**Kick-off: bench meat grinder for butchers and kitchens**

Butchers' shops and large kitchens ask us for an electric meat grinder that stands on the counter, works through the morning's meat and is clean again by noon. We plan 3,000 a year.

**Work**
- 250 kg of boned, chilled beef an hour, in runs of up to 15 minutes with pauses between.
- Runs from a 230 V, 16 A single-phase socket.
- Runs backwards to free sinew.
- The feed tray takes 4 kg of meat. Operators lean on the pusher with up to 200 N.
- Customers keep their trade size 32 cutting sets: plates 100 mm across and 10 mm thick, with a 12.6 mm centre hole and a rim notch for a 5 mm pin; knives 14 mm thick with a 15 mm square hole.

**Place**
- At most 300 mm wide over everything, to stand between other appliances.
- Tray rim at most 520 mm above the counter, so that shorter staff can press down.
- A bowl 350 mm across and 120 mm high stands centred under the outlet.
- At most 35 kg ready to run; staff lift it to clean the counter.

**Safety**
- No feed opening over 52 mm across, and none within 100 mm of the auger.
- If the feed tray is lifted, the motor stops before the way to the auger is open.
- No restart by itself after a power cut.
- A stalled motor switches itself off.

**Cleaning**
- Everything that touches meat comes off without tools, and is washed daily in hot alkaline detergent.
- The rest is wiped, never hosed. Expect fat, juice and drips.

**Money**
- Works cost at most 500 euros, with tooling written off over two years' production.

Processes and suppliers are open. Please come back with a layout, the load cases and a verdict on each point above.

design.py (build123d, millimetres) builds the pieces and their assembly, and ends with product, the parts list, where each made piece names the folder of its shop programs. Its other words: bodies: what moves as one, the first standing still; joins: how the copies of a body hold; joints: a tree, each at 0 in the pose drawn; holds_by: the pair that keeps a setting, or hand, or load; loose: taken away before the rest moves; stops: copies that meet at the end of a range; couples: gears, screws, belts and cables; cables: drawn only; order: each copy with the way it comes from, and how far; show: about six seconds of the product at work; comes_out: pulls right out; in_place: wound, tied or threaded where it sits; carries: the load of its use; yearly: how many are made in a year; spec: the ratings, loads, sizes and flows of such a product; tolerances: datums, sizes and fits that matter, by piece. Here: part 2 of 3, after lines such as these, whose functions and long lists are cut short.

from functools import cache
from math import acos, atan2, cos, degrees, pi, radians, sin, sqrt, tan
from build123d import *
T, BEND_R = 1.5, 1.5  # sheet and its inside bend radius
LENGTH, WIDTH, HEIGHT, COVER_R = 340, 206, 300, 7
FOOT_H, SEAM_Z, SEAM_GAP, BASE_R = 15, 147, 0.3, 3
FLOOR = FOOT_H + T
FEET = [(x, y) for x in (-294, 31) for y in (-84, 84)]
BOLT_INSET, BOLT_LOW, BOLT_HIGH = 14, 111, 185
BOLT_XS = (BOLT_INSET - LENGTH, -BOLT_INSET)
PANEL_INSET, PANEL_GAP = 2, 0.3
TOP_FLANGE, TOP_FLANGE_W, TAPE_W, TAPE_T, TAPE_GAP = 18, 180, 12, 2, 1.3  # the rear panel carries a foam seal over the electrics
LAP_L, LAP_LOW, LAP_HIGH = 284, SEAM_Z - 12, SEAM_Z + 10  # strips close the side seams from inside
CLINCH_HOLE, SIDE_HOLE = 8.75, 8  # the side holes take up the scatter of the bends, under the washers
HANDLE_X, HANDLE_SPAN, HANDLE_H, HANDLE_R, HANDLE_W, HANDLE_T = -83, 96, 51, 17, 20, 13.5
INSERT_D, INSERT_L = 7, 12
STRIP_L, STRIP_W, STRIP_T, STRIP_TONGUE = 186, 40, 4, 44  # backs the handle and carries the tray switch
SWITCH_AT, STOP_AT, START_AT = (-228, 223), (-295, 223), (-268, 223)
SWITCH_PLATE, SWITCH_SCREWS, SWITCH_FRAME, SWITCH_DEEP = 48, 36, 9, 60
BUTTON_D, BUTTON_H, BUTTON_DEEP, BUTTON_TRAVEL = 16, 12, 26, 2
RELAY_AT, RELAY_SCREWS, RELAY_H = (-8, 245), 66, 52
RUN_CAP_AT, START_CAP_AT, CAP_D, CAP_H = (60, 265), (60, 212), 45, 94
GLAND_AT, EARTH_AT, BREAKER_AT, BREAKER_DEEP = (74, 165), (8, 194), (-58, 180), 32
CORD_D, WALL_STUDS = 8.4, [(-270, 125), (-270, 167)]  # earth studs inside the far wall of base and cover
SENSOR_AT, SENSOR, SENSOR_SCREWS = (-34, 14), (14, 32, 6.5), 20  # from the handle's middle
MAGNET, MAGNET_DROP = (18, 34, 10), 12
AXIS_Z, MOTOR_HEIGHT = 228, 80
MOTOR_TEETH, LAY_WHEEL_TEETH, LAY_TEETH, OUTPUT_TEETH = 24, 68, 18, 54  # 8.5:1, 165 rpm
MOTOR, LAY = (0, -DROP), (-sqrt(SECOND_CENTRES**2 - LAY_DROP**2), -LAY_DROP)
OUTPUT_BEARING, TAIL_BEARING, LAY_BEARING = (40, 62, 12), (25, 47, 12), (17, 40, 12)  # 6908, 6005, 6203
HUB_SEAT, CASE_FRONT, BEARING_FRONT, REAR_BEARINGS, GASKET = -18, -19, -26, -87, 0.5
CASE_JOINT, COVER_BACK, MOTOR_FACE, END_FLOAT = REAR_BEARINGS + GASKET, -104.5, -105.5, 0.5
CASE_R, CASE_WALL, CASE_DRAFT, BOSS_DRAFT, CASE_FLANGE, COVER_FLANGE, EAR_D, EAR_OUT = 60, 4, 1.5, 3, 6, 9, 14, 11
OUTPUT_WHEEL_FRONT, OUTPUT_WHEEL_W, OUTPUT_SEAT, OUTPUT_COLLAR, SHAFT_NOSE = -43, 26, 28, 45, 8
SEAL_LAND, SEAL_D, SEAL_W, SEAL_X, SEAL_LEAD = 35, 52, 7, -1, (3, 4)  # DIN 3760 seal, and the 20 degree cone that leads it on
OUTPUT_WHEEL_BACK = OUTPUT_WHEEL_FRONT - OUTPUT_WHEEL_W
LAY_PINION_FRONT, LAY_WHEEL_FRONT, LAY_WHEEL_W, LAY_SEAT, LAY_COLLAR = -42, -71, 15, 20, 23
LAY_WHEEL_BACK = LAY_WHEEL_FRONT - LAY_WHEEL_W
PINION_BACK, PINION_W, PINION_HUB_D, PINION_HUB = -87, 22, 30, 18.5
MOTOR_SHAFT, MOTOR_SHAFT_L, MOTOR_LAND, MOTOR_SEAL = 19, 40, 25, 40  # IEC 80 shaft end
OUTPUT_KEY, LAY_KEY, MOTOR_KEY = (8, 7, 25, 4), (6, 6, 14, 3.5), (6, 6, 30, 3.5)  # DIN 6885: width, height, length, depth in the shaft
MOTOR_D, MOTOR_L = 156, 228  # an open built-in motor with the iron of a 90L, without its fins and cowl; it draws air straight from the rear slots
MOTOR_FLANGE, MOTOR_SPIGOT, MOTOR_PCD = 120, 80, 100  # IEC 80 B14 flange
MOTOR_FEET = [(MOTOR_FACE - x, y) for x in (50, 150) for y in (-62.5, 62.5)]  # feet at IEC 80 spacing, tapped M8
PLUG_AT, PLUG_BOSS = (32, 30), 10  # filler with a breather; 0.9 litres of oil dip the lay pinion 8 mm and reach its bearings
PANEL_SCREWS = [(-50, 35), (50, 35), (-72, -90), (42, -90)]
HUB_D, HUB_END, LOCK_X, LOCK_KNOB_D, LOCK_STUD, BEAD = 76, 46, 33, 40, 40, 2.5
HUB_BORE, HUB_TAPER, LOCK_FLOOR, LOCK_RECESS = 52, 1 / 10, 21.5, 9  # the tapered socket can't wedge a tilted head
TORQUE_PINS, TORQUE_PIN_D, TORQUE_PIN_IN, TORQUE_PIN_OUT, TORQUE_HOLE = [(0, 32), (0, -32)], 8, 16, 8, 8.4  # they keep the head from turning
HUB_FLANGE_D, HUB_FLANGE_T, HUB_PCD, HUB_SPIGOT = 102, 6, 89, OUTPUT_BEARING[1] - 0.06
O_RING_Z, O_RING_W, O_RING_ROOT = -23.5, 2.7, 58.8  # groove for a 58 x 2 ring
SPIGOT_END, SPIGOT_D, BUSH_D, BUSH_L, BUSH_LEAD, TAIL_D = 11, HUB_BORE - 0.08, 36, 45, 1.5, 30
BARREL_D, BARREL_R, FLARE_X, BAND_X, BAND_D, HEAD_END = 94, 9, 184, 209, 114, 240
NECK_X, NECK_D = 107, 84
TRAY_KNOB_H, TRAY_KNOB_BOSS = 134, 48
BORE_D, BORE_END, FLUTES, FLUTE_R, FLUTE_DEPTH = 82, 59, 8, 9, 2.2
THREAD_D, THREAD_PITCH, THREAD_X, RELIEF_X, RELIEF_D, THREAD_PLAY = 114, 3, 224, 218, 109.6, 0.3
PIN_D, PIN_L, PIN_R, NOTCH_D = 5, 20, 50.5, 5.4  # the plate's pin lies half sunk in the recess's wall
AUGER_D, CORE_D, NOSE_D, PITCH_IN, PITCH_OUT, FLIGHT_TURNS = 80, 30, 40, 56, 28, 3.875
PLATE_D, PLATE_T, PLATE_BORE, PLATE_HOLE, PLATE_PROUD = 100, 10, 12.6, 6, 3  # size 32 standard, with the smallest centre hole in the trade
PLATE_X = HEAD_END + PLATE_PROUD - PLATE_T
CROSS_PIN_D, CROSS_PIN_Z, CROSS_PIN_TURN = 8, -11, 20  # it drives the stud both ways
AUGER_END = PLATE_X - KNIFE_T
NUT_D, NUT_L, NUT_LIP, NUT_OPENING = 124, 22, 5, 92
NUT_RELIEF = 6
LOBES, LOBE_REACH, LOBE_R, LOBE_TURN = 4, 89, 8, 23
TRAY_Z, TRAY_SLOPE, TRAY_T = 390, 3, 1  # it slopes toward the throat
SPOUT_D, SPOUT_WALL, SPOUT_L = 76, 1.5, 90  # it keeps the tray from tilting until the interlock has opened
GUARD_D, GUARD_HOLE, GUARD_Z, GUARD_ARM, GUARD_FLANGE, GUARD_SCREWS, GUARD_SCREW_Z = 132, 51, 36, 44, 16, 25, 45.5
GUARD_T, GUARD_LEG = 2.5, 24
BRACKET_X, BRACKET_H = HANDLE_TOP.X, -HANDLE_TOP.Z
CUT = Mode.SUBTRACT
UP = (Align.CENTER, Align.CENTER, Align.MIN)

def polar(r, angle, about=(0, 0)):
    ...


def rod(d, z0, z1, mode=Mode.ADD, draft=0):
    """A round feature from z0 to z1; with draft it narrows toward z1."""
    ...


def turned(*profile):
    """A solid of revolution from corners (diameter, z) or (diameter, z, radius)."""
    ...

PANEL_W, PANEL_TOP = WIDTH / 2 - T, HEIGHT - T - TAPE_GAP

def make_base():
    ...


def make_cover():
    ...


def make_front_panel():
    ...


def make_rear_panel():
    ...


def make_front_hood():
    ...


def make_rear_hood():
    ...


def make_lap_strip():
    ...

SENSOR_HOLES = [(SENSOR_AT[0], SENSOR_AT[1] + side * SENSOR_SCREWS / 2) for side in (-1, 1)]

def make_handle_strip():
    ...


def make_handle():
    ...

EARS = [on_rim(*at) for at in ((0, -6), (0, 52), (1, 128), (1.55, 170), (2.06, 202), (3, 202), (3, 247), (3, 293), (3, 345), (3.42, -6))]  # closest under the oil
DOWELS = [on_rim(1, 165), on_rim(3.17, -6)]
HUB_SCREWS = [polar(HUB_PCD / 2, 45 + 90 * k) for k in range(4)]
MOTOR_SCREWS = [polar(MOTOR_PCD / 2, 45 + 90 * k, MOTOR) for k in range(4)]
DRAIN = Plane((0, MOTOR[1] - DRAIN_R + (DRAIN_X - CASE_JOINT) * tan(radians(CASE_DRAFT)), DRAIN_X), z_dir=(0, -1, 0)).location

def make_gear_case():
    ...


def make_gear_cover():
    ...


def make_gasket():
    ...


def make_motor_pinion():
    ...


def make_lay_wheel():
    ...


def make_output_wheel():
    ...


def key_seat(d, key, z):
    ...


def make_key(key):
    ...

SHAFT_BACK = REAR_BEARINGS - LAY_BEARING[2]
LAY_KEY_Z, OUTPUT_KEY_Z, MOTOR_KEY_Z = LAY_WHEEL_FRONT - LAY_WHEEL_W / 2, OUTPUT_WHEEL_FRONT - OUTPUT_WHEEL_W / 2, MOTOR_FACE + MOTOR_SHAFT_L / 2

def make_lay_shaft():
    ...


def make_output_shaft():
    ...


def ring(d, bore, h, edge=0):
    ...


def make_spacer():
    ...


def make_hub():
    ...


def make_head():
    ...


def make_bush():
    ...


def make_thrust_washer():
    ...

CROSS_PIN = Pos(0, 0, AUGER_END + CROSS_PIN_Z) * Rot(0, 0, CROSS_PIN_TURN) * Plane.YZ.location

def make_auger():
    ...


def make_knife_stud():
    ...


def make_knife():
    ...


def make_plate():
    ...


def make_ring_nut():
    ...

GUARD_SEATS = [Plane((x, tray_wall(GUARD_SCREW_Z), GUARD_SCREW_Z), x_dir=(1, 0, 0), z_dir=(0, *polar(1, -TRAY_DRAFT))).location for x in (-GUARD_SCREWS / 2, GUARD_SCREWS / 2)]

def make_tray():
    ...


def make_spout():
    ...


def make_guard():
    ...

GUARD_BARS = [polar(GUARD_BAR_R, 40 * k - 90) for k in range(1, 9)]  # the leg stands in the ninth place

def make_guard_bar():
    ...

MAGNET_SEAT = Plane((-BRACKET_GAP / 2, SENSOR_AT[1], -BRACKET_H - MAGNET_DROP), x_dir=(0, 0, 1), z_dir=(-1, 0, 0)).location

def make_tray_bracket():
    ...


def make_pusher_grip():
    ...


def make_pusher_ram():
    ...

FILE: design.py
# Bought parts

def prism(across, z0, z1):
    with BuildPart() as part:
        with BuildSketch(Plane.XY.offset(z0)):
            RegularPolygon(across / 2, 6, major_radius=False)
        extrude(amount=z1 - z0)
    return part.part


@cache
def make_screw(d, length, head, high, socket, dome=0):
    with BuildPart() as screw:
        add(turned((0, -length), (d - 1.2, -length), (d, 0.6 - length), (d, 0), (head, 0), (head, high, dome or 0.5), (0, high)))
        add(prism(socket, high * 0.4, high), mode=CUT)
    return screw.part

@cache
def make_hex_bolt(d, length, across, high):
    with BuildPart() as bolt:
        add(prism(across, 0, high))
        rod(d, 0, -length)
    return bolt.part


@cache
def make_nut(d, across, high, dome=0, collar=0):
    with BuildPart() as nut:
        add(prism(across, 0, high))
        if dome:
            add(turned((0, 0), (across - 0.4, 0), (across - 0.4, dome, across / 2 - 0.4), (0, dome)))
        if collar:
            rod(0.9 * across, high, collar)
        rod(d, 0, 0.6 * dome or collar or high, CUT)
    return nut.part


@cache
def make_clinch_nut():
    return turned((6, -0.9), (CLINCH_HOLE, -0.9), (CLINCH_HOLE, 0), (11, 0), (11, 4), (6, 4))


def make_insert():
    return turned((6, 0), (INSERT_D, 0), (INSERT_D, -INSERT_L), (6, -INSERT_L))


def make_pin(d, length):
    return turned((0, 0), (0.8 * d, 0), (d, 0.1 * d), (d, length - 0.1 * d), (0.8 * d, length), (0, length))


def make_earth_stud():
    return turned((0, 0), (9, 0), (9, 1), (4, 1), (4, 8), (0, 8))


def make_bearing_rings(size):
    d, outside, width = size
    race = d + 0.32 * (outside - d)
    return ring(race, d, width, 0.3), ring(outside, race + 0.5, width, 0.3)


def make_front_bearing():
    d, outside, width = OUTPUT_BEARING
    inner, outer = make_bearing_rings(OUTPUT_BEARING)
    track, ball = (d + outside) / 4, 0.15 * (outside - d)
    return inner + Pos(0, 0, width / 2) * Torus(track, ball), outer - Pos(0, 0, width / 2) * Torus(track, ball + 0.05)


def make_shaft_seal(d, outside, dust_lip=False):
    lips = [(d + 3, 6.6), (d, 5), (d + 3, 2)] + [(d + 3, 1.4), (d, 0.6)] * dust_lip
    return turned((d + 3, 0), (outside, 0), (outside, SEAL_W), (outside - 4, SEAL_W), (outside - 4, 2), (d + 4.2, 2), (d + 4.2, 6.6), *lips)


def make_hub_bead():
    return turned((HUB_D, -T), (HUB_D + 1.2, -T), (HUB_D + 1.2, 0), (HUB_D + 2 * BEAD, 0), (HUB_D, BEAD))


def make_panel_seal():
    with BuildPart() as tape:
        Box(TAPE_W, TOP_FLANGE_W, TAPE_T, align=UP)
    return tape.part


def make_cased_block(size, holes, d):
    """The tray's switch or its magnet."""
    with BuildPart() as block:
        with BuildSketch():
            RectangleRounded(*size[:2], 2)
            with Locations(*holes):
                Circle(d / 2, mode=CUT)
        extrude(amount=size[2])
    return block.part


def make_o_ring(bore, cord):
    return Torus((bore + cord) / 2, cord / 2)


@cache
def make_foot():
    return turned((5.3, 0), (35, 0), (32, -FOOT_H, 2), (11, -FOOT_H), (11, -4.2), (5.3, -4.2))


def make_star_knob(d, high, hub, insert):
    with BuildPart() as knob:
        with BuildSketch(Plane.XY.offset(high / 2)) as star:
            Circle(d / 2)
            with PolarLocations(0.56 * d, 7):
                Circle(0.15 * d, mode=CUT)
            fillet(star.vertices(), 0.06 * d)
        extrude(amount=high / 2)
        fillet(knob.edges().group_by(Axis.Z)[-1], 0.04 * d)
        rod(hub, 0, high / 2)
        rod(insert, 0, 0.6 * high, CUT)
    return knob.part


def make_knob_stud(d, length, high):
    return turned((0, -length), (d - 1.2, -length), (d, 0.6 - length), (d, 0), (d + 1, 0), (d + 1, 0.6 * high), (0, 0.6 * high))


MOTOR_POSTS = [(x, MOTOR_D / 2 + 10, z) for z, row in ((-37, (-28, -14, 0, 14, 28)), (-53, (-21, -7))) for x in row]  # main winding twice, auxiliary twice, start switch; cut-out twice
MOTOR_EARTH = Plane((0, MOTOR_D / 2 + 3, -110), x_dir=(0, 0, -1), z_dir=(0, 1, 0)).location


def make_motor():
    with BuildPart() as motor:
        add(turned((MOTOR_SEAL, 3), (MOTOR_SPIGOT, 3), (MOTOR_SPIGOT, 0), (107.6, 0), (107.6, -1.6), (113, -1.6), (113, 0), (MOTOR_FLANGE, 0), (MOTOR_FLANGE, -14), (MOTOR_D, -24, 6), (MOTOR_D, -MOTOR_L, 14),
                   (0, -MOTOR_L), (0, -40), (MOTOR_LAND + 0.1, -40), (MOTOR_LAND + 0.1, -SEAL_W - 0.5), (MOTOR_SEAL, -SEAL_W - 0.5)))
        with BuildSketch(Plane.XY.offset(-MOTOR_L)):  # the fan's inlet
            with PolarLocations(42, 12):
                SlotOverall(34, 9)
        extrude(amount=4, mode=CUT)
        with Locations((0, 0, -45)), PolarLocations(MOTOR_D / 2, 6):  # its outlets
            Box(8, 24, 20, mode=CUT)
        with Locations((0, MOTOR_D / 2, -45)):
            Box(72, 20, 30)
        with Locations(MOTOR_EARTH):
            rod(10, -4, 0)
            rod(4, 0, -8, CUT)
        for x, y in MOTOR_FEET:
            with Locations(Plane((y, -MOTOR_HEIGHT, x - MOTOR_FACE), z_dir=(0, 1, 0))):
                Box(24, 50, 24, rotation=(90, 0, 0), align=(Align.CENTER, Align.MIN, Align.CENTER))
                rod(8, 0, 18, CUT)
        with PolarLocations(MOTOR_PCD / 2, 4, start_angle=45):
            rod(6, 0, -14, CUT)
    return motor.part


def make_motor_shaft():
    end = MOTOR_FACE + MOTOR_SHAFT_L
    with BuildPart() as shaft:
        rod(MOTOR_LAND, MOTOR_FACE - 39.9, MOTOR_FACE)
        rod(MOTOR_SHAFT, MOTOR_FACE, end)
        rod(6, end, end - 16, CUT)
        add(key_seat(MOTOR_SHAFT, MOTOR_KEY, MOTOR_KEY_Z) * make_key(MOTOR_KEY), mode=CUT)
    return shaft.part


def make_terminals(places, d=4, high=5):
    """Brass posts that stand on the places."""
    with BuildPart() as posts:
        with Locations(*places):
            rod(d, 0, high)
    return posts.part


SWITCH_POSTS = [(x, 21.5, z) for z in (-24, -34, -44, -54) for x in (-11, 11)]  # main winding, auxiliary winding, supply, coil contact
RELAY_POSTS = [(x, y, RELAY_H) for y in (20, -20) for x in (-15, -5, 5, 15)]  # live, neutral, holding contact, coil


def make_switch_plate():
    with BuildPart() as plate:
        with BuildSketch():
            RectangleRounded(SWITCH_PLATE, SWITCH_PLATE, 4)
            Circle(4, mode=CUT)
        extrude(amount=SWITCH_FRAME)
        with GridLocations(SWITCH_SCREWS, SWITCH_SCREWS, 2, 2):
            rod(4.2, 0, SWITCH_FRAME, CUT)
            rod(8.2, 3, SWITCH_FRAME, CUT)
    return plate.part


def make_switch_legend():
    with BuildPart() as legend:
        with BuildSketch(Plane.XY.offset(SWITCH_FRAME)):
            RectangleRounded(SWITCH_PLATE - 2, SWITCH_PLATE - 2, 3)
            Circle(4, mode=CUT)
        extrude(amount=1)
        with Locations((0, 0, SWITCH_FRAME + 1)), PolarLocations(19, 3, 30, 180):  # ticks for reverse, off and forward
            Box(4, 1, 0.8, mode=CUT)
    return legend.part


def make_switch_body():
    with BuildPart() as body:
        with BuildSketch(Plane.XY.offset(-T)):
            RectangleRounded(43, 43, 3)
        extrude(amount=T - SWITCH_DEEP)
        rod(6.1, -T, -12, CUT)
        with GridLocations(SWITCH_SCREWS, SWITCH_SCREWS, 2, 2):
            rod(4, -T, -14, CUT)
    return body.part


def make_switch_knob():
    z = SWITCH_FRAME + 1.3
    with BuildPart() as knob:
        add(turned((0, -11.9), (6, -11.9), (6, z), (29, z), (28, z + 8, 3), (0, z + 8)))
        with BuildSketch(Plane.XY.offset(z + 5)):
            with Locations((0, -7)):
                RectangleRounded(12, 42, 3)
        extrude(amount=14, taper=3)
        fillet(knob.edges().group_by(Axis.Z)[-1], 1.5)
        with Locations((0, 8, z + 19)):
            Box(1.5, 7, 0.8, mode=CUT)  # pointer
        rod(5.5, z + 19, z + 17.5, CUT)
        with Locations((0, 0, z + 17.5)), PolarLocations(0, 2, 0, 180):  # the sunk screw that holds the knob
            Box(3.5, 0.8, 2, mode=CUT)
    return knob.part


def make_button_body():
    return turned((0, -BUTTON_DEEP), (BUTTON_D, -BUTTON_DEEP), (BUTTON_D, 0), (18, 0), (18, BUTTON_H, 0.6), (15.2, BUTTON_H), (15.2, 4), (0, 4))


def make_button_cap():
    return turned((0, 4 + BUTTON_TRAVEL), (15, 4 + BUTTON_TRAVEL), (15, BUTTON_H + 4, 1), (0, BUTTON_H + 4))


def make_relay():
    with BuildPart() as relay:
        Box(45, 54, RELAY_H, align=UP)
        Box(16, RELAY_SCREWS + 12, 3, align=UP)
        with GridLocations(0, RELAY_SCREWS, 1, 2):
            rod(4.5, 0, 3, CUT)
    return relay.part


def make_capacitor():
    return turned((0, -10), (8, -10), (8, 0), (CAP_D, 0, 1), (CAP_D, CAP_H, 1), (0, CAP_H))


def make_breaker():
    with BuildPart() as breaker:
        Box(15, 28, BREAKER_DEEP, align=UP)
        rod(10, 0, -9)
        rod(6, -9, -14)
    return breaker.part


def make_gland():
    with BuildPart() as gland:
        add(turned((0, -7), (16, -7), (16, 0), (18, 0), (18, 23, 5), (0, 23)))
        add(prism(19, 0, 5.5))
        add(prism(19, 6.5, 15))
        rod(CORD_D, -7, 23, CUT)
    return gland.part


def make_ring_terminal():
    with BuildPart() as terminal:
        with BuildSketch():
            Circle(8.5 / 2)
            Rectangle(10, 3.4, align=(Align.MIN, Align.CENTER))
            Circle(4.3 / 2, mode=CUT)
        extrude(amount=0.8)
        with Locations(Plane.YZ * Pos(0, 2)):
            rod(4.9, 7.8, 18.3)
    return terminal.part

def make_breather():
    with BuildPart() as breather:
        add(prism(14, 0, 5))
        add(turned((0, -8), (10, -8), (10, 5), (11, 5), (11, 13, 2), (0, 13)))
        rod(4, -8, 9, CUT)
        with Locations(Plane.YZ * Pos(0, 8)):
            rod(2, -6, 6, CUT)
    return breather.part


def make_drain_plug():
    with BuildPart() as plug:
        rod(10, 0, -8)
        add(prism(5, -4, 0), mode=CUT)
    return plug.part


def make_mains_plug():
    with BuildPart() as plug:
        add(turned((0, 0), (36.8, 0), (36.8, 17.5), (39.5, 17.5), (39.5, 21.5), (20, 38), (14, 38), (11, 62), (0, 62)))
        with GridLocations(19, 0, 2, 1):
            rod(4.8, 0, -19)
    return plug.part


# Places

def on_line(x, at=(0, 0), turn=0):
    """On a shaft line, with z pointing forward."""
    return Plane.YZ.location * Pos(at[0], AXIS_Z + at[1], x) * Rot(0, 0, turn)


def on_side(at, side=-1, out=0):
    return Plane((at[0], side * (WIDTH / 2 + out), at[1]), x_dir=(-side, 0, 0), z_dir=(0, side, 0)).location


def on_rear(at, depth=0):
    """On the rear panel's inner face, with z pointing forward."""
    return Plane.YZ.location * Pos(*at, PANEL_INSET + T - LENGTH + depth)


def meshed(at, teeth, lay_teeth):
    """The turn at which a gear meshes with the lay shaft."""
    way = degrees(atan2(at[1] - LAY[1], at[0] - LAY[0]))
    return way + 180 - (180 - lay_teeth * way) / teeth


FLIP = Rot(180, 0, 0)
OUTPUT_TURN, MOTOR_TURN = meshed((0, 0), OUTPUT_TEETH, LAY_TEETH), meshed(MOTOR, MOTOR_TEETH, LAY_WHEEL_TEETH)
TRAY = Pos(NECK_X, 0, TRAY_Z) * Rot(0, TRAY_SLOPE, 0)
LOCK_KNOB = Plane((LOCK_X, LOCK_FLOOR + LOCK_STUD, AXIS_Z), z_dir=(0, 1, 0)).location
STRIP = Pos(HANDLE_X, 0, HEIGHT - T - STRIP_T)
TRAY_SWITCH = STRIP * Pos(*SENSOR_AT) * FLIP
SENSOR_TAGS = TRAY_SWITCH * Pos(0, 0, SENSOR[2])
TRAY_MAGNET = TRAY * Pos(BRACKET_X, 0, 0) * MAGNET_SEAT
TRAY_KNOB = on_line(NECK_X - SPOUT_D / 2 - 16, (0, TRAY_KNOB_H)) * FLIP

SIDE_BOLTS = [((x, z), side) for z in (BOLT_LOW, BOLT_HIGH) for x in BOLT_XS for side in (-1, 1)]
RELAY_HOLES = [(RELAY_AT[0], RELAY_AT[1] + side * RELAY_SCREWS / 2) for side in (-1, 1)]
MAINS_PLUG = Plane((-200, 170, 39.5 / 2), x_dir=(0, 1, 0), z_dir=(-1, 0, 0)).location
PAIR = [(-4, 0), (4, 0)]
EARTH_STUDS = [on_side(at, 1, -T) * FLIP for at in WALL_STUDS]
EARTH_TAGS = [on_rear(EARTH_AT, 3.2), *[on_rear(EARTH_AT, 8.1 + 0.8 * k) * Rot(0, 0, turn) for k, turn in enumerate((180, 310, 355))],
              *[stud * Pos(0, 0, 1) for stud in EARTH_STUDS], on_line(MOTOR_FACE, MOTOR) * MOTOR_EARTH]  # cord, three leads, base, cover, motor
EARTH_STACKS = [EARTH_TAGS[0], *EARTH_TAGS[3:]]  # the cord's earth core lies under a nut of its own

if __name__ == "__main__":
    output_inner, output_outer = make_front_bearing()
    tail_inner, tail_outer = make_bearing_rings(TAIL_BEARING)
    lay_inner, lay_outer = make_bearing_rings(LAY_BEARING)
    lay_bearings = [on_line(x, LAY) for x in (SHAFT_BACK, BEARING_FRONT - LAY_BEARING[2])]
    buttons, capacitors = [on_side(STOP_AT), on_side(START_AT)], [on_rear(RUN_CAP_AT), on_rear(START_CAP_AT)]
    short_screw, side_washer, lock_washer = make_screw(6, 16, 10, 6, 5), ring(18, 6.4, 1.6), ring(7.6, 4.1, 0.9)
    handle_seats = [Pos(HANDLE_X, y, HEIGHT) * FLIP for y in (-HANDLE_SPAN / 2, HANDLE_SPAN / 2)]
    assembly = Compound(children=[
        Location() * make_base(),  # Base-1
        Location() * make_cover(),  # Cover-1
        Plane.YZ.offset(-PANEL_INSET).location * make_front_panel(),  # Front panel-1
        Plane((PANEL_INSET - LENGTH, 0, 0), x_dir=(0, -1, 0), z_dir=(-1, 0, 0)).location * make_rear_panel(),  # Rear panel-1
        Plane.YZ.offset(-PANEL_INSET).location * make_front_hood(),  # Front hood-1
        Plane((PANEL_INSET - LENGTH, 0, 0), x_dir=(0, -1, 0), z_dir=(-1, 0, 0)).location * make_rear_hood(),  # Rear hood-1
        Pos(PANEL_INSET - LENGTH + TOP_FLANGE - TAPE_W / 2 - 1, 0, PANEL_TOP) * make_panel_seal(),  # Panel seal-1
        *[on_side((-LENGTH / 2, (LAP_LOW + LAP_HIGH) / 2), side, -2 * T) * make_lap_strip() for side in (-1, 1)],  # Lap strip
        *[on_side(at, side, -2 * T) * FLIP * make_clinch_nut() for at, side in SIDE_BOLTS],  # Clinch nut
        *[on_side(at, side) * side_washer for at, side in SIDE_BOLTS],  # Side washer
        *[on_side(at, side, 1.6) * make_hex_bolt(6, 10, 10, 4) for at, side in SIDE_BOLTS],  # Side bolt
        *[Pos(*at, FOOT_H) * make_foot() for at in FEET],  # Foot
        *[Pos(*at, FOOT_H - 4.2) * FLIP * make_screw(5, 10, 8.5, 5, 4) for at in FEET],  # Foot screw
        *[Pos(*at, FLOOR) * make_nut(5, 8, 4, 10) for at in FEET],  # Foot nut
        Pos(HANDLE_X, 0, HEIGHT) * make_handle(),  # Handle-1
        *[seat * make_insert() for seat in handle_seats],  # Handle insert
        STRIP * make_handle_strip(),  # Handle strip-1
        *[seat * Pos(0, 0, T + STRIP_T) * make_screw(6, 16, 10.5, 3.3, 4, 2.8) for seat in handle_seats],  # Handle screw
        TRAY_SWITCH * make_cased_block(SENSOR, GridLocations(0, SENSOR_SCREWS, 1, 2).local_locations, 3.4),  # Tray switch-1
        SENSOR_TAGS * make_terminals(PAIR, 2.8, 7),  # Tray switch terminals-1
        *[STRIP * Pos(*at, -SENSOR[2]) * FLIP * make_screw(3, 10, 5.5, 3, 2.5) for at in SENSOR_HOLES],  # Tray switch screw
        on_line(MOTOR_FACE, MOTOR) * make_motor(),  # Motor-1
        on_line(MOTOR_FACE, MOTOR) * make_terminals([Plane(p, z_dir=(0, 1, 0)) for p in MOTOR_POSTS]),  # Motor terminals-1
        on_line(0, MOTOR, MOTOR_TURN) * make_motor_shaft(),  # Motor shaft-1
        on_line(MOTOR_FACE - SEAL_W - 0.5, MOTOR) * make_shaft_seal(MOTOR_LAND, MOTOR_SEAL),  # Motor seal-1
        on_line(MOTOR_FACE - 0.8, MOTOR) * make_o_ring(108, 2),  # Motor O-ring-1
        on_line(0, MOTOR, MOTOR_TURN) * key_seat(MOTOR_SHAFT, MOTOR_KEY, MOTOR_KEY_Z) * make_key(MOTOR_KEY),  # Motor key-1
        on_line(PINION_BACK, MOTOR, MOTOR_TURN) * make_motor_pinion(),  # Motor pinion-1
        on_line(PINION_BACK + PINION_W, MOTOR) * ring(25, 6.4, 1.5),  # Pinion washer-1
        on_line(PINION_BACK + PINION_W + 1.5, MOTOR) * ring(11.8, 6.1, 1.6),  # Pinion lock washer-1
        on_line(PINION_BACK + PINION_W + 3.1, MOTOR) * short_screw,  # Pinion screw-1
        *[on_line(COVER_BACK + CASE_WALL, at) * short_screw for at in MOTOR_SCREWS],  # Motor screw
        *[Pos(*at, FOOT_H - 2) * ring(14.8, 8.1, 2) for at in MOTOR_FEET],  # Motor lock washer
        *[Pos(*at, FOOT_H - 2) * FLIP * make_hex_bolt(8, 16, 13, 5.3) for at in MOTOR_FEET],  # Motor bolt
        on_line(0) * make_gear_cover(),  # Gear cover-1
        on_line(MOTOR_FACE - 1, PLUG_AT) * ring(13.5, 10.2, 1),  # Plug ring-1
        on_line(MOTOR_FACE - 1, PLUG_AT) * FLIP * make_breather(),  # Oil plug-1
        *[on_line(REAR_BEARINGS - COVER_FLANGE, at) * make_pin(6, 24) for at in DOWELS],  # Dowel
        on_line(REAR_BEARINGS) * make_gasket(),  # Gasket-1
        on_line(0) * make_gear_case(),  # Gear case-1
        *[on_line(CASE_JOINT + CASE_FLANGE, at) * short_screw for at in EARS],  # Case screw
        on_line(0) * DRAIN * make_drain_plug(),  # Drain plug-1
        on_line(0, LAY) * make_lay_shaft(),  # Lay shaft-1
        on_line(0, LAY) * key_seat(LAY_SEAT, LAY_KEY, LAY_KEY_Z) * make_key(LAY_KEY),  # Lay key-1
        on_line(LAY_WHEEL_BACK, LAY) * make_lay_wheel(),  # Lay wheel-1
        on_line(REAR_BEARINGS, LAY) * ring(24, 17.1, 1),  # Shim-1
        *[place * lay_inner for place in lay_bearings],  # Lay bearing inner
        *[place * lay_outer for place in lay_bearings],  # Lay bearing outer
        on_line(0, turn=OUTPUT_TURN) * make_output_shaft(),  # Output shaft-1
        on_line(0, turn=OUTPUT_TURN) * key_seat(OUTPUT_SEAT, OUTPUT_KEY, OUTPUT_KEY_Z) * make_key(OUTPUT_KEY),  # Output key-1
        on_line(OUTPUT_WHEEL_BACK, turn=OUTPUT_TURN) * make_output_wheel(),  # Output wheel-1
        on_line(REAR_BEARINGS) * make_spacer(),  # Spacer-1
        on_line(SHAFT_BACK) * tail_inner,  # Rear bearing inner-1
        on_line(SHAFT_BACK) * tail_outer,  # Rear bearing outer-1
        on_line(BEARING_FRONT - OUTPUT_BEARING[2]) * output_inner,  # Front bearing inner-1
        on_line(BEARING_FRONT - OUTPUT_BEARING[2]) * output_outer,  # Front bearing outer-1
        on_line(0) * make_hub(),  # Hub-1
        *[on_line(HUB_END - TORQUE_PIN_IN, at) * make_pin(TORQUE_PIN_D, TORQUE_PIN_IN + TORQUE_PIN_OUT) for at in TORQUE_PINS],  # Torque pin
        on_line(SEAL_X) * FLIP * make_shaft_seal(SEAL_LAND, SEAL_D, dust_lip=True),  # Output seal-1
        on_line(O_RING_Z + O_RING_W / 2) * make_o_ring(O_RING_ROOT - 0.4, 2),  # Hub O-ring-1
        *[on_line(HUB_SEAT + HUB_FLANGE_T, at) * short_screw for at in HUB_SCREWS],  # Hub screw
        *[on_line(-PANEL_INSET, at) * make_screw(8, 16, 14, 4.4, 5, 3.8) for at in PANEL_SCREWS],  # Panel screw
        on_line(-PANEL_INSET) * make_hub_bead(),  # Hub bead-1
        LOCK_KNOB * make_star_knob(LOCK_KNOB_D, 26, 14, 9),  # Lock knob-1
        LOCK_KNOB * make_knob_stud(8, LOCK_STUD, 26),  # Lock screw-1
        on_line(0) * make_head(),  # Head-1
        on_line(BORE_END - BUSH_L) * make_bush(),  # Bush-1
        on_line(HEAD_END - PIN_L, (0, PIN_R)) * make_pin(PIN_D, PIN_L),  # Plate pin-1
        on_line(BORE_END) * make_thrust_washer(),  # Thrust washer-1
        on_line(0, turn=OUTPUT_TURN) * make_auger(),  # Auger-1
        on_line(AUGER_END, turn=OUTPUT_TURN + CROSS_PIN_TURN) * make_knife_stud(),  # Knife stud-1
        on_line(0, turn=OUTPUT_TURN) * CROSS_PIN * Pos(0, 0, -NOSE_D / 2) * make_pin(CROSS_PIN_D, NOSE_D),  # Cross pin-1
        on_line(PLATE_X, turn=OUTPUT_TURN + CROSS_PIN_TURN) * make_knife(),  # Knife-1
        on_line(PLATE_X) * make_plate(),  # Plate-1
        on_line(PLATE_X + PLATE_T, turn=LOBE_TURN) * make_ring_nut(),  # Ring nut-1
        TRAY_KNOB * make_star_knob(32, 21, 12, 7),  # Tray knob-1
        TRAY_KNOB * make_knob_stud(6, 16, 21),  # Tray screw-1
        TRAY * make_tray(),  # Tray-1
        Pos(NECK_X, 0, TRAY_Z) * make_spout(),  # Spout-1
        TRAY * Pos(BRACKET_X, 0, 0) * make_tray_bracket(),  # Tray bracket-1
        TRAY_MAGNET * make_pin(4, 16),  # Magnet stud-1
        TRAY_MAGNET * Pos(0, 0, T) * make_cased_block(MAGNET, [(0, 0)], 4.5),  # Tray magnet-1
        TRAY_MAGNET * Pos(0, 0, T + MAGNET[2]) * lock_washer,  # Magnet lock washer-1
        TRAY_MAGNET * Pos(0, 0, T + MAGNET[2] + 0.9) * make_nut(4, 7, 3.2, 8),  # Magnet nut-1
        TRAY * make_guard(),  # Guard-1
        *[TRAY * Pos(*at, GUARD_Z - GUARD_T) * make_guard_bar() for at in GUARD_BARS],  # Guard bar
        *[TRAY * seat * Pos(0, 0, TRAY_T) * lock_washer for seat in GUARD_SEATS],  # Guard lock washer
        *[TRAY * seat * Pos(0, 0, TRAY_T + 0.9) * make_screw(4, 8, 7.6, 2.2, 2.5, 1.8) for seat in GUARD_SEATS],  # Guard screw
        *[TRAY * seat * Pos(0, 0, -GUARD_T) * FLIP * make_nut(4, 7, 3.2, 8) for seat in GUARD_SEATS],  # Guard nut
        TRAY * Pos(0, 0, GUARD_Z) * make_pusher_grip(),  # Pusher grip-1
        TRAY * Pos(0, 0, GUARD_Z) * make_pusher_ram(),  # Pusher ram-1
        on_side(SWITCH_AT) * make_switch_plate(),  # Switch plate-1
        on_side(SWITCH_AT) * make_switch_legend(),  # Switch legend-1
        on_side(SWITCH_AT) * make_switch_body(),  # Switch body-1
        on_side(SWITCH_AT) * make_terminals([Plane(p, z_dir=(0, 1, 0)) for p in SWITCH_POSTS], 6, 2),  # Switch terminals-1
        on_side(SWITCH_AT) * make_switch_knob(),  # Switch knob-1
        *[on_side(SWITCH_AT, out=3) * place * make_screw(4, 12, 7, 4, 3) for place in GridLocations(SWITCH_SCREWS, SWITCH_SCREWS, 2, 2)],  # Switch screw
        *[place * make_button_body() for place in buttons],  # Button body
        *[place * Pos(0, 0, -T) * FLIP * make_nut(BUTTON_D, 18, 3) for place in buttons],  # Button nut
        *[place * Pos(0, 0, -BUTTON_DEEP) * FLIP * make_terminals(PAIR, 2.8, 7) for place in buttons],  # Button terminals
        buttons[0] * make_button_cap(),  # Stop button-1
        buttons[1] * make_button_cap(),  # Start button-1
        on_rear(RELAY_AT) * make_relay(),  # Relay-1
        on_rear(RELAY_AT) * make_terminals(RELAY_POSTS, 6, 3),  # Relay terminals-1
        *[on_rear(at, -T) * FLIP * make_screw(4, 12, 7, 4, 3) for at in RELAY_HOLES],  # Relay screw
        *[on_rear(at, 3) * make_nut(4, 7, 3.2, collar=5) for at in RELAY_HOLES],  # Relay nut
        on_rear(EARTH_AT, -T) * FLIP * make_screw(4, 20, 7, 4, 3),  # Earth screw-1
        *[place * make_earth_stud() for place in EARTH_STUDS],  # Earth stud
        *[place * make_ring_terminal() for place in EARTH_TAGS],  # Earth terminal

        *[place * Pos(0, 0, 0.8) * lock_washer for place in EARTH_STACKS],  # Earth lock washer
        *[place * make_nut(4, 7, 3.2) for place in (on_rear(EARTH_AT), *[stack * Pos(0, 0, 1.7) for stack in EARTH_STACKS[:-1]])],  # Earth nut
        EARTH_STACKS[-1] * Pos(0, 0, 1.7) * make_screw(4, 8, 7, 4, 3),  # Motor earth screw-1
        capacitors[0] * make_capacitor(),  # Run capacitor-1
        capacitors[0] * Pos(0, 0, CAP_H) * make_terminals(PAIR, 2.8, 7),  # Run capacitor terminals-1
        capacitors[1] * make_capacitor(),  # Start capacitor-1
        capacitors[1] * Pos(0, 0, CAP_H) * make_terminals(PAIR, 2.8, 7),  # Start capacitor terminals-1
        *[place * Pos(0, 0, -T) * FLIP * make_nut(8, 13, 6.8) for place in capacitors],  # Capacitor nut
        on_rear(BREAKER_AT) * make_breaker(),  # Overload breaker-1
        on_rear(BREAKER_AT, BREAKER_DEEP) * make_terminals(PAIR, 2.8, 7),  # Breaker terminals-1
        on_rear(BREAKER_AT, -T) * FLIP * make_nut(10, 14, 3),  # Breaker nut-1
        on_rear(GLAND_AT, -T) * FLIP * make_gland(),  # Cable gland-1
        on_rear(GLAND_AT) * make_nut(16, 22, 5),  # Gland nut-1
        MAINS_PLUG * make_mains_plug(),  # Mains plug-1
    ])


def made(folder, material, finish, **more):
    return {"folder": folder, "material": material, "finish": finish, **more}


def bought(name, material, finish, **more):
    return {"bought": name, "material": material, "finish": finish, **more}


def standard(name):
    return {"bought": name, "finish": "stainless steel"}


def thread(male, d, pitch, start, end):
    return {"male": male, "d": d, "pitch": pitch, "from": list(start), "to": list(end)}


def axial(male, d, pitch, z0, z1, at=(0, 0)):
    return thread(male, d, pitch, (*at, z0), (*at, z1))


def point(place, *at):
    return [round(v, 2) for v in (place * Pos(*at)).position]


def lead(place, *at):
    """A wire's end on a terminal, and a point 18 mm off it."""
    return [point(place, *at), point(place * Pos(*at), 0, 0, 18)]


def wire(colour, start, end, via=(), d=2.6):
    points = [Vector(*p) for p in (*start, *via, *reversed(end))]
    ways = [(points[min(k + 1, len(points) - 1)] - points[max(k - 1, 0)]).normalized() for k in range(len(points))]
    return {"d": d, "finish": colour + " rubber", "through": [["frame", list(p), list(w)] for p, w in zip(points, ways)]}


def tags(place):
    return [lead(place, *at, 7) for at in PAIR]


relay = [lead(on_rear(RELAY_AT), x, y, z + 3) for x, y, z in RELAY_POSTS]
switch = [lead(on_side(SWITCH_AT) * Pos(*p) * Rot(-90, 0, 0), 0, 0, 2) for p in SWITCH_POSTS]

winding = [lead(on_line(MOTOR_FACE, MOTOR) * Pos(*p) * Rot(-90, 0, 0), 0, 0, 5) for p in MOTOR_POSTS]
stop, start = (tags(on_side(at, out=-BUTTON_DEEP) * FLIP) for at in (STOP_AT, START_AT))
run_cap, start_cap, breaker = tags(on_rear(RUN_CAP_AT, CAP_H)), tags(on_rear(START_CAP_AT, CAP_H)), tags(on_rear(BREAKER_AT, BREAKER_DEEP))
guard_switch = tags(SENSOR_TAGS)
cord_end = lead(on_rear(GLAND_AT), 0, 0, 8)
earth = [[point(tag, x, 0, 2) for x in (18.3, 28)] for tag in EARTH_TAGS]
WIRES = [  # leads end in insulated push-on or shrouded screw terminals and are tied into a loom
    wire("black", lead(MAINS_PLUG, 0, 0, 62), [point(on_rear(GLAND_AT), 0, 0, z) for z in (8, -26)], [(-360, 160, 6), (-400, 110, 40), (-404, 78, 135), (-380, *GLAND_AT)], CORD_D),
    wire("green", cord_end, earth[0]), wire("green", earth[1], earth[6], [(-300, -14, 186)]),  # earth to the rear panel, and on to the motor
    wire("green", earth[2], earth[4], [(-320, 52, 163), (-316, 84, 133)]), wire("green", earth[3], earth[5], [(-312, 50, 182), (-304, 88, 174)]),  # base and cover
    wire("blue", cord_end, relay[1], [(-270, 22, 198), (-255, 10, 240)]),
    wire("brown", cord_end, breaker[0], [(-290, 40, 186), (-280, -20, 192)]), wire("brown", breaker[1], relay[0], [(-265, -42, 225)]),  # live, through the overload breaker
    # the motor's cut-out, the tray's switch and the cam switch at 0 each drop the relay, and only the start button brings it back
    wire("red", relay[0], winding[6], [(-230, -12, 232)]), wire("red", winding[5], guard_switch[0], [(-165, -10, 250)]),
    wire("red", guard_switch[1], switch[7], [(-185, -15, 280)]), wire("red", switch[6], stop[0], [(-262, -36, 256), (-285, -40, 236)]),
    wire("red", stop[1], start[0]), wire("red", start[1], relay[3], [(-255, -25, 250)]), wire("blue", relay[7], relay[1]),  # stop, start, coil
    wire("red", start[0], relay[2], [(-258, -35, 245)]), wire("red", relay[6], relay[3]),  # the holding contact bridges the start button
    wire("brown", relay[4], switch[4], [(-255, -35, 255)]), wire("blue", relay[5], switch[5], [(-240, -25, 255)]),
    wire("brown", switch[0], winding[0], [(-185, -60, 262)]), wire("blue", switch[1], winding[1], [(-175, -50, 255)]),  # main winding
    wire("white", switch[2], winding[2], [(-180, -35, 265)]), wire("yellow", switch[3], run_cap[0], [(-200, -10, 272)]),  # auxiliary winding, whose ends the switch swaps
    wire("yellow", run_cap[1], winding[3], [(-175, 40, 245)]), wire("yellow", run_cap[0], start_cap[0]), wire("yellow", start_cap[1], winding[4], [(-180, 48, 216)]),
]

STAINLESS, GEAR_STEEL, BLADE_STEEL = "stainless steel 304", "case-hardening steel 16MnCr5", "stainless steel 420"
BRIGHT, POLISHED, BLACK = "stainless steel", "polished stainless steel", "black plastic"
MOTOR_NAME = "single-phase induction motor for building in, open ventilated, 230 V 1500 W S3 1400 rpm, oil-tight B14 flange 120 and feet, shaft 19 x 40, with fan, centrifugal start switch and thermal cut-out"
SWITCH_NAME = "rotary cam reversing switch 16 A 400 V, 1-0-2 with detents and a control contact that is open at 0, lever knob, plate 48 x 48"
SENSOR_NAME = "magnetic safety switch 250 V 0.5 A, two reed contacts in series, normally open, closes at 2 mT, IP67"
BUTTON_NAME = "panel push button 16 mm 250 V 3 A, changeover contact, momentary with return spring, IP65"
RELAY_NAME, BREAKER_NAME = "power relay 3-pole 30 A, for motors to 1.5 kW, coil 230 V", "overload circuit breaker 250 V 12 A, push to reset"
RUN_NAME, START_NAME = "motor run capacitor 35 uF 450 V, M8 stud", "motor start capacitor 150 uF 330 V with bleed resistor, M8 stud"
LOCK_NAME, TRAY_KNOB_NAME, BIG_BEARING = "star knob 40, M8x40 stainless stud, DIN 6336", "star knob 32, M6x16 stainless stud, DIN 6336", "ball bearing 6908, 40 x 62 x 12"
X, Y, Z, BACK, NEAR, DOWN = [1, 0, 0], [0, 1, 0], [0, 0, 1], [-1, 0, 0], [0, -1, 0], [0, 0, -1]
TRAY_UP, GUARD_OUT, MAGNET_OUT = list(Plane(TRAY).z_dir), Plane(TRAY * GUARD_SEATS[0]).z_dir, Plane(TRAY_MAGNET).z_dir


def copies(name, count, first=1, step=1):
    return [f"{name}-{k}" for k in range(first, count + 1, step)]


def put(names, way=None, travel=40):
    names = [names] if isinstance(names, str) else names
    return {"put": names, "from": list(way), "travel": travel} if way else {"put": names}


def group(name, *steps):
    return {"group": name, "steps": list(steps)}


def bearing(name, k=1):
    return [f"{name} bearing {side}-{k}" for side in ("inner", "outer")]


def side_bolts(first):
    return [put(copies(name, first + 3, first + k, 2), way) for k, way in enumerate((NEAR, Y)) for name in ("Side washer", "Side bolt")]


def earthing(stack, tags, way, screw=None):
    return [put(name, way, 20) for name in (*[f"Earth terminal-{k}" for k in tags], f"Earth lock washer-{stack}", screw or f"Earth nut-{stack + 1}")]


def clinch_nuts(first):
    return [put(copies("Clinch nut", 8, first + k, 4), way, 10) for k, way in enumerate((Y, NEAR))]


product = {
    "name": "Size 32 electric meat grinder",
    "yearly": 3000,
    "pieces": {
        "Base": made("base", STAINLESS, BRIGHT),
        "Cover": made("cover", STAINLESS, BRIGHT),
        "Front panel": made("front_panel", STAINLESS, BRIGHT),
        "Rear panel": made("rear_panel", STAINLESS, BRIGHT),
        "Front hood": made("front_hood", STAINLESS, BRIGHT),
        "Rear hood": made("rear_hood", STAINLESS, BRIGHT),
        "Lap strip": made("lap_strip", STAINLESS, BRIGHT),
        "Handle strip": made("handle_strip", STAINLESS, BRIGHT),
        "Handle": made("handle", "bakelite", BLACK),
        "Gear case": made("gear_case", "aluminium A380", "aluminium"),
        "Gear cover": made("gear_cover", "aluminium A380", "aluminium"),
        "Gasket": made("gasket", "card", "dark grey"),  # oil-proof fibre sheet
        "Motor pinion": made("motor_pinion", GEAR_STEEL, "steel"),
        "Lay wheel": made("lay_wheel", GEAR_STEEL, "steel"),
        "Lay shaft": made("lay_shaft", GEAR_STEEL, "steel"),
        "Output wheel": made("output_wheel", GEAR_STEEL, "steel"),
        "Output shaft": made("output_shaft", BLADE_STEEL, BRIGHT),
        "Spacer": made("spacer", "mild steel S235", "steel"),
        "Hub": made("hub", STAINLESS, POLISHED),
        "Head": made("head", STAINLESS, POLISHED, threads=[axial(True, THREAD_D, THREAD_PITCH, THREAD_X, HEAD_END)]),
        "Bush": made("bush", "phosphor bronze", "bronze"),
        "Thrust washer": made("thrust_washer", "PA6", "white plastic"),
        "Auger": made("auger", STAINLESS, POLISHED),
        "Knife stud": made("knife_stud", BLADE_STEEL, BRIGHT),
        "Knife": made("knife", BLADE_STEEL, BRIGHT),
        "Plate": made("plate", BLADE_STEEL, BRIGHT),
        "Ring nut": made("ring_nut", STAINLESS, POLISHED, threads=[axial(False, THREAD_D, THREAD_PITCH, -NUT_L, -NUT_RELIEF)]),
        "Tray": made("tray", STAINLESS, POLISHED),
        "Spout": made("spout", STAINLESS, BRIGHT),
        "Tray bracket": made("tray_bracket", STAINLESS, BRIGHT),
        "Guard": made("guard", STAINLESS, POLISHED),
        "Guard bar": made("guard_bar", STAINLESS, POLISHED),
        "Pusher grip": made("pusher_grip", "PP", "white plastic"),
        "Pusher ram": made("pusher_ram", "PP", "white plastic"),
        **{name: standard(size) for name, size in {  # screws with no lock washer or lock nut go in with threadlocker
            "Side bolt": "ISO4017 M6x10", "Handle screw": "ISO7380 M6x16", "Motor bolt": "ISO4017 M8x16", "Foot screw": "ISO4762 M5x10", "Foot nut": "DIN1587 M5",
            "Pinion screw": "ISO4762 M6x16", "Motor screw": "ISO4762 M6x16", "Hub screw": "ISO4762 M6x16", "Case screw": "ISO4762 M6x16", "Panel screw": "ISO7380 M8x16",
            "Guard screw": "ISO7380 M4x8", "Guard nut": "DIN1587 M4", "Switch screw": "ISO4762 M4x12", "Relay screw": "ISO4762 M4x12", "Relay nut": "ISO10511 M4",
            "Earth screw": "ISO4762 M4x20", "Motor earth screw": "ISO4762 M4x8", "Earth nut": "ISO4032 M4", "Capacitor nut": "ISO4032 M8", "Dowel": "ISO2338 6x24",
            "Tray switch screw": "ISO4762 M3x10", "Magnet nut": "DIN1587 M4"}.items()},
        **{name: bought(size, BLADE_STEEL, BRIGHT) for name, size in (("Clinch nut", "CLINCH M6"), ("Magnet stud", "STUD M4x16"))},  # the hardened types that are sold for stainless sheet
        "Handle insert": {"bought": "INSERT M6x12"},  # a knurled mould-in insert of this size
        **{f"{name} bearing {side}": {"bought": size} for name, size in (("Lay", "BEARING 6203"), ("Rear", "BEARING 6005")) for side in ("inner", "outer")},  # open, in the oil bath
        **{f"Front bearing {side}": bought(BIG_BEARING, "bearing steel 100Cr6", "steel") for side in ("inner", "outer")},
        "Side washer": bought("large washer ISO7093 M6, 18 x 1.6", STAINLESS, BRIGHT),
        **{name + " lock washer": bought("spring lock washer M%d, DIN 127 B, %s, stainless" % size, "stainless spring steel 301", BRIGHT) for name, size in {
            **dict.fromkeys(("Earth", "Guard", "Magnet"), (4, "4.1 x 7.6 x 0.9")), "Pinion": (6, "6.1 x 11.8 x 1.6"), "Motor": (8, "8.1 x 14.8 x 2")}.items()},
        **{name + " pin": bought(f"grooved pin ISO 8740 {size}, stainless", "stainless steel 303", BRIGHT) for name, size in (("Cross", "8 x 40"), ("Plate", "5 x 20"))},
        "Torque pin": bought("hardened dowel pin 8 m6 x 24, stainless C1, ISO 8734", BLADE_STEEL, BRIGHT),
        "Pinion washer": bought("penny washer M6, 25 x 1.5", "mild steel S235", "zinc steel"),
        "Shim": bought("shim ring 17 x 24 x 1, steel, DIN 988", "steel C45", "steel"),
        **{name: bought("parallel key DIN6885 A %d x %d x %d, steel C45" % key[:3], "steel C45", "steel") for name, key in (("Motor key", MOTOR_KEY), ("Lay key", LAY_KEY), ("Output key", OUTPUT_KEY))},
        "Motor seal": bought("rotary shaft seal 25 x 40 x 7, type A, nbr", "rubber NBR", "black rubber"),
        "Output seal": bought("rotary shaft seal 35 x 52 x 7, type AS, nbr", "rubber NBR", "black rubber"),
        "Motor O-ring": bought("ORING 108x2", "rubber NBR", "black rubber"),
        "Hub O-ring": bought("ORING 58x2", "rubber NBR", "black rubber"),
        "Oil plug": bought("gearbox breather plug M10x1 with splash baffle, brass, hexagon 14", "brass", "brass", threads=[axial(True, 10, 1, -1.5, -8)]),
        "Drain plug": bought("taper screw plug DIN906 M10x1, steel, hexagon socket 5", "mild steel S235", "zinc steel", threads=[axial(True, 10, 1, 0, -8)]),
        "Panel seal": bought("self-adhesive closed-cell EPDM foam tape 12 x 2", "foam", "black rubber"),
        "Hub bead": bought("bead of food-grade silicone sealant", "silicone", "#e4e4ea rubber"),
        "Tray switch": bought(SENSOR_NAME, "PA6 V0", BLACK),
        "Tray switch terminals": bought(SENSOR_NAME, "brass", "brass"),
        "Tray magnet": bought("actuator magnet 34 x 18 x 10, neodymium in a sealed stainless case, magnetised along its length", STAINLESS, BRIGHT),
        "Plug ring": bought("sealing ring DIN 7603 10 x 13.5 x 1", "copper", "copper"),
        "Foot": bought("rubber machine foot 35 x 15 with washer, screw hole M5, 25 kg", "rubber", "black rubber"),
        "Motor": bought(MOTOR_NAME, "aluminium", "grey paint", grams=13500, threads=[axial(False, 6, 1, 0, -14, polar(MOTOR_PCD / 2, 45 + 90 * k)) for k in range(4)]
                        + [thread(False, 8, 1.25, (y, -MOTOR_HEIGHT, x - MOTOR_FACE), (y, 18 - MOTOR_HEIGHT, x - MOTOR_FACE)) for x, y in MOTOR_FEET]
                        + [thread(False, 4, 0.7, point(MOTOR_EARTH, 0, 0, 0), point(MOTOR_EARTH, 0, 0, -8))]),
        "Motor shaft": bought(MOTOR_NAME, "steel C45", "steel", threads=[axial(False, 6, 1, MOTOR_FACE + MOTOR_SHAFT_L, MOTOR_FACE + MOTOR_SHAFT_L - 16)]),
        "Motor terminals": bought(MOTOR_NAME, "brass", "brass"),
        "Lock knob": bought(LOCK_NAME, "PA6-GF30", BLACK),
        "Lock screw": bought(LOCK_NAME, STAINLESS, BRIGHT, threads=[axial(True, 8, 1.25, 0, -LOCK_STUD)]),
        "Tray knob": bought(TRAY_KNOB_NAME, "PA6-GF30", BLACK),
        "Tray screw": bought(TRAY_KNOB_NAME, STAINLESS, BRIGHT, threads=[axial(True, 6, 1, 0, -16)]),
        "Switch plate": bought(SWITCH_NAME, "ABS", BLACK),
        "Switch legend": bought(SWITCH_NAME, "ABS", "#e4e4ea plastic"),
        "Switch knob": bought(SWITCH_NAME, "PA6", BLACK),
        "Switch body": bought(SWITCH_NAME, "PA6 V0", BLACK, grams=80, threads=[axial(False, 4, 0.7, -T, -14, polar(SWITCH_SCREWS / sqrt(2), 45 + 90 * k)) for k in range(4)]),
        "Switch terminals": bought(SWITCH_NAME, "brass", "brass"),
        "Button body": bought(BUTTON_NAME, "PA6 V0", BLACK, threads=[axial(True, BUTTON_D, 1, 0, -15)]),
        "Button nut": bought(BUTTON_NAME, "brass", "nickel", threads=[axial(False, BUTTON_D, 1, 0, 3)]),
        "Button terminals": bought(BUTTON_NAME, "brass", "brass"),
        "Stop button": bought(BUTTON_NAME, "PC", "#d4553a plastic"),  # wired normally closed
        "Start button": bought(BUTTON_NAME, "PC", "#3fb04f plastic"),  # wired normally open
        "Relay": bought(RELAY_NAME, "PA6 V0", "grey plastic", grams=170),
        "Relay terminals": bought(RELAY_NAME, "brass", "brass"),
        "Run capacitor": bought(RUN_NAME, "PP", "white plastic", grams=172, threads=[axial(True, 8, 1.25, 0, -10)]),
        "Run capacitor terminals": bought(RUN_NAME, "brass", "brass"),
        "Start capacitor": bought(START_NAME, "PP", BLACK, grams=150, threads=[axial(True, 8, 1.25, 0, -10)]),
        "Start capacitor terminals": bought(START_NAME, "brass", "brass"),
        "Overload breaker": bought(BREAKER_NAME, "PA6 V0", BLACK, threads=[axial(True, 10, 1, 0, -9)]),
        "Breaker terminals": bought(BREAKER_NAME, "brass", "brass"),
        "Breaker nut": bought(BREAKER_NAME, "brass", "nickel", threads=[axial(False, 10, 1, 0, 3)]),
        "Cable gland": bought("nylon cord grip gland M16 x 1.5 with locknut, for 8.4 mm cord", "PA6", BLACK, threads=[axial(True, 16, 1.5, 0, -7)]),
        "Gland nut": bought("nylon cord grip gland M16 x 1.5 with locknut, for 8.4 mm cord", "PA6", BLACK, threads=[axial(False, 16, 1.5, 0, 5)]),
        "Earth stud": bought("earthing weld stud M4 x 8 with a wide flange, 9 x 1, stainless", STAINLESS, BRIGHT, threads=[axial(True, 4, 0.7, 8, 2)]),
        "Earth terminal": bought("crimp ring terminal M4, 1.5-2.5 mm2", "copper", "tin"),
        "Mains plug": bought("mains plug CEE 7/7, 16 A 250 V, earthed, on a cord 3 x 1.5 mm2", "PVC", BLACK),
    },
    "bodies": {
        "frame": ["Base-1"],
        "rotor": ["Motor shaft-1", "Motor key-1", "Motor pinion-1", "Pinion washer-1", "Pinion lock washer-1", "Pinion screw-1"],
        "lay shaft": ["Lay shaft-1", "Lay key-1", "Lay wheel-1", "Shim-1", *copies("Lay bearing inner", 2)],
        "output": ["Output shaft-1", "Output key-1", "Output wheel-1", "Spacer-1", "Rear bearing inner-1", "Front bearing inner-1"],
        "auger": ["Auger-1", "Knife stud-1", "Cross pin-1", "Knife-1"],
        "ring nut": ["Ring nut-1"],
        "lock knob": ["Lock knob-1", "Lock screw-1"],
        "tray knob": ["Tray knob-1", "Tray screw-1"],
        "pusher": ["Pusher grip-1", "Pusher ram-1"],
        "switch knob": ["Switch knob-1"],
        "stop button": ["Stop button-1"],
        "start button": ["Start button-1"],
    },
    "joins": [
        *[[f"Clinch nut-{k + 1}", "Rear panel-1" if at[0] < -LENGTH / 2 else "Front panel-1", "press"] for k, (at, _) in enumerate(SIDE_BOLTS)],
        *[["Handle-1", name, "overmould"] for name in copies("Handle insert", 2)],
        *[[name, "Gear cover-1", "press"] for name in copies("Dowel", 2)],
        *[[name, "Hub-1", "press"] for name in ("Output seal-1", *copies("Torque pin", 2))],
        *[[name, "Lay shaft-1", "press"] for name in ("Lay wheel-1", *copies("Lay bearing inner", 2))],
        *[[name, "Output shaft-1", "press"] for name in ("Output wheel-1", "Rear bearing inner-1", "Front bearing inner-1")],
        ["Motor seal-1", "Motor-1", "press"], ["Bush-1", "Head-1", "press"], ["Plate pin-1", "Head-1", "press"], ["Cross pin-1", "Auger-1", "press"], ["Magnet stud-1", "Tray bracket-1", "press"],
        *[[name, "Base-1", "weld"] for name in copies("Lap strip", 2)],  # spot welds
        ["Panel seal-1", "Rear panel-1", "glue"], *[["Hub bead-1", name, "glue"] for name in ("Front panel-1", "Hub-1")],  # both stick by themselves
        ["Earth stud-1", "Base-1", "weld"], ["Earth stud-2", "Cover-1", "weld"],  # by capacitor discharge, with no mark outside
        ["Switch legend-1", "Switch plate-1", "glue"],
        ["Tray switch terminals-1", "Tray switch-1", "glue"],  # potted in the switch, as bought
        ["Spout-1", "Tray-1", "weld"],  # TIG
        ["Tray bracket-1", "Tray-1", "weld"],  # spot welds
        *[[name, "Guard-1", "weld"] for name in copies("Guard bar", len(GUARD_BARS))],  # TIG, all round
        ["Front hood-1", "Front panel-1", "weld"], ["Rear hood-1", "Rear panel-1", "weld"],  # TIG, along the whole top edge, so that nothing runs behind
        ["Pusher ram-1", "Pusher grip-1", "weld"],  # an ultrasonic shear weld, drawn as welded
    ],
    "joints": [
        {"name": "motor", "type": "hinge", "on": "frame", "moves": "rotor", "at": point(on_line(MOTOR_FACE, MOTOR), 0, 0, 0), "axis": X},
        {"name": "lay", "type": "hinge", "on": "frame", "moves": "lay shaft", "at": point(on_line(LAY_WHEEL_FRONT, LAY), 0, 0, 0), "axis": X},
        {"name": "output", "type": "hinge", "on": "frame", "moves": "output", "at": [BEARING_FRONT, 0, AXIS_Z], "axis": X},
        {"name": "auger", "type": "hinge", "on": "frame", "moves": "auger", "at": [HUB_END, 0, AXIS_Z], "axis": X},
        {"name": "nut", "type": "screw", "on": "frame", "moves": "ring nut", "at": [HEAD_END, 0, AXIS_Z], "axis": X, "pitch": THREAD_PITCH, "range": [0, 2520], "comes_out": True, "holds_by": ["Ring nut-1", "Plate-1"]},
        {"name": "lock", "type": "screw", "on": "frame", "moves": "lock knob", "at": point(LOCK_KNOB, 0, 0, 0), "axis": Y, "pitch": 1.25, "range": [0, 4860], "comes_out": True, "holds_by": ["Lock screw-1", "Head-1"]},
        {"name": "tray lock", "type": "screw", "on": "frame", "moves": "tray knob", "at": point(TRAY_KNOB, 0, 0, 0), "axis": BACK, "pitch": 1, "range": [0, 3960], "comes_out": True, "holds_by": ["Tray screw-1", "Spout-1"]},
        {"name": "push", "type": "slide", "on": "frame", "moves": "pusher", "at": point(TRAY, 0, 0, GUARD_Z), "axis": TRAY_UP, "range": [0, 160], "loose": True},
        {"name": "direction", "type": "hinge", "on": "frame", "moves": "switch knob", "at": point(on_side(SWITCH_AT), 0, 0, 0), "axis": Y, "range": [-60, 60], "holds_by": ["Switch knob-1", "Switch body-1"]},
        {"name": "stop", "type": "slide", "on": "frame", "moves": "stop button", "at": point(on_side(STOP_AT), 0, 0, BUTTON_H), "axis": Y, "range": [0, BUTTON_TRAVEL]},
        {"name": "start", "type": "slide", "on": "frame", "moves": "start button", "at": point(on_side(START_AT), 0, 0, BUTTON_H), "axis": Y, "range": [0, BUTTON_TRAVEL]},
    ],
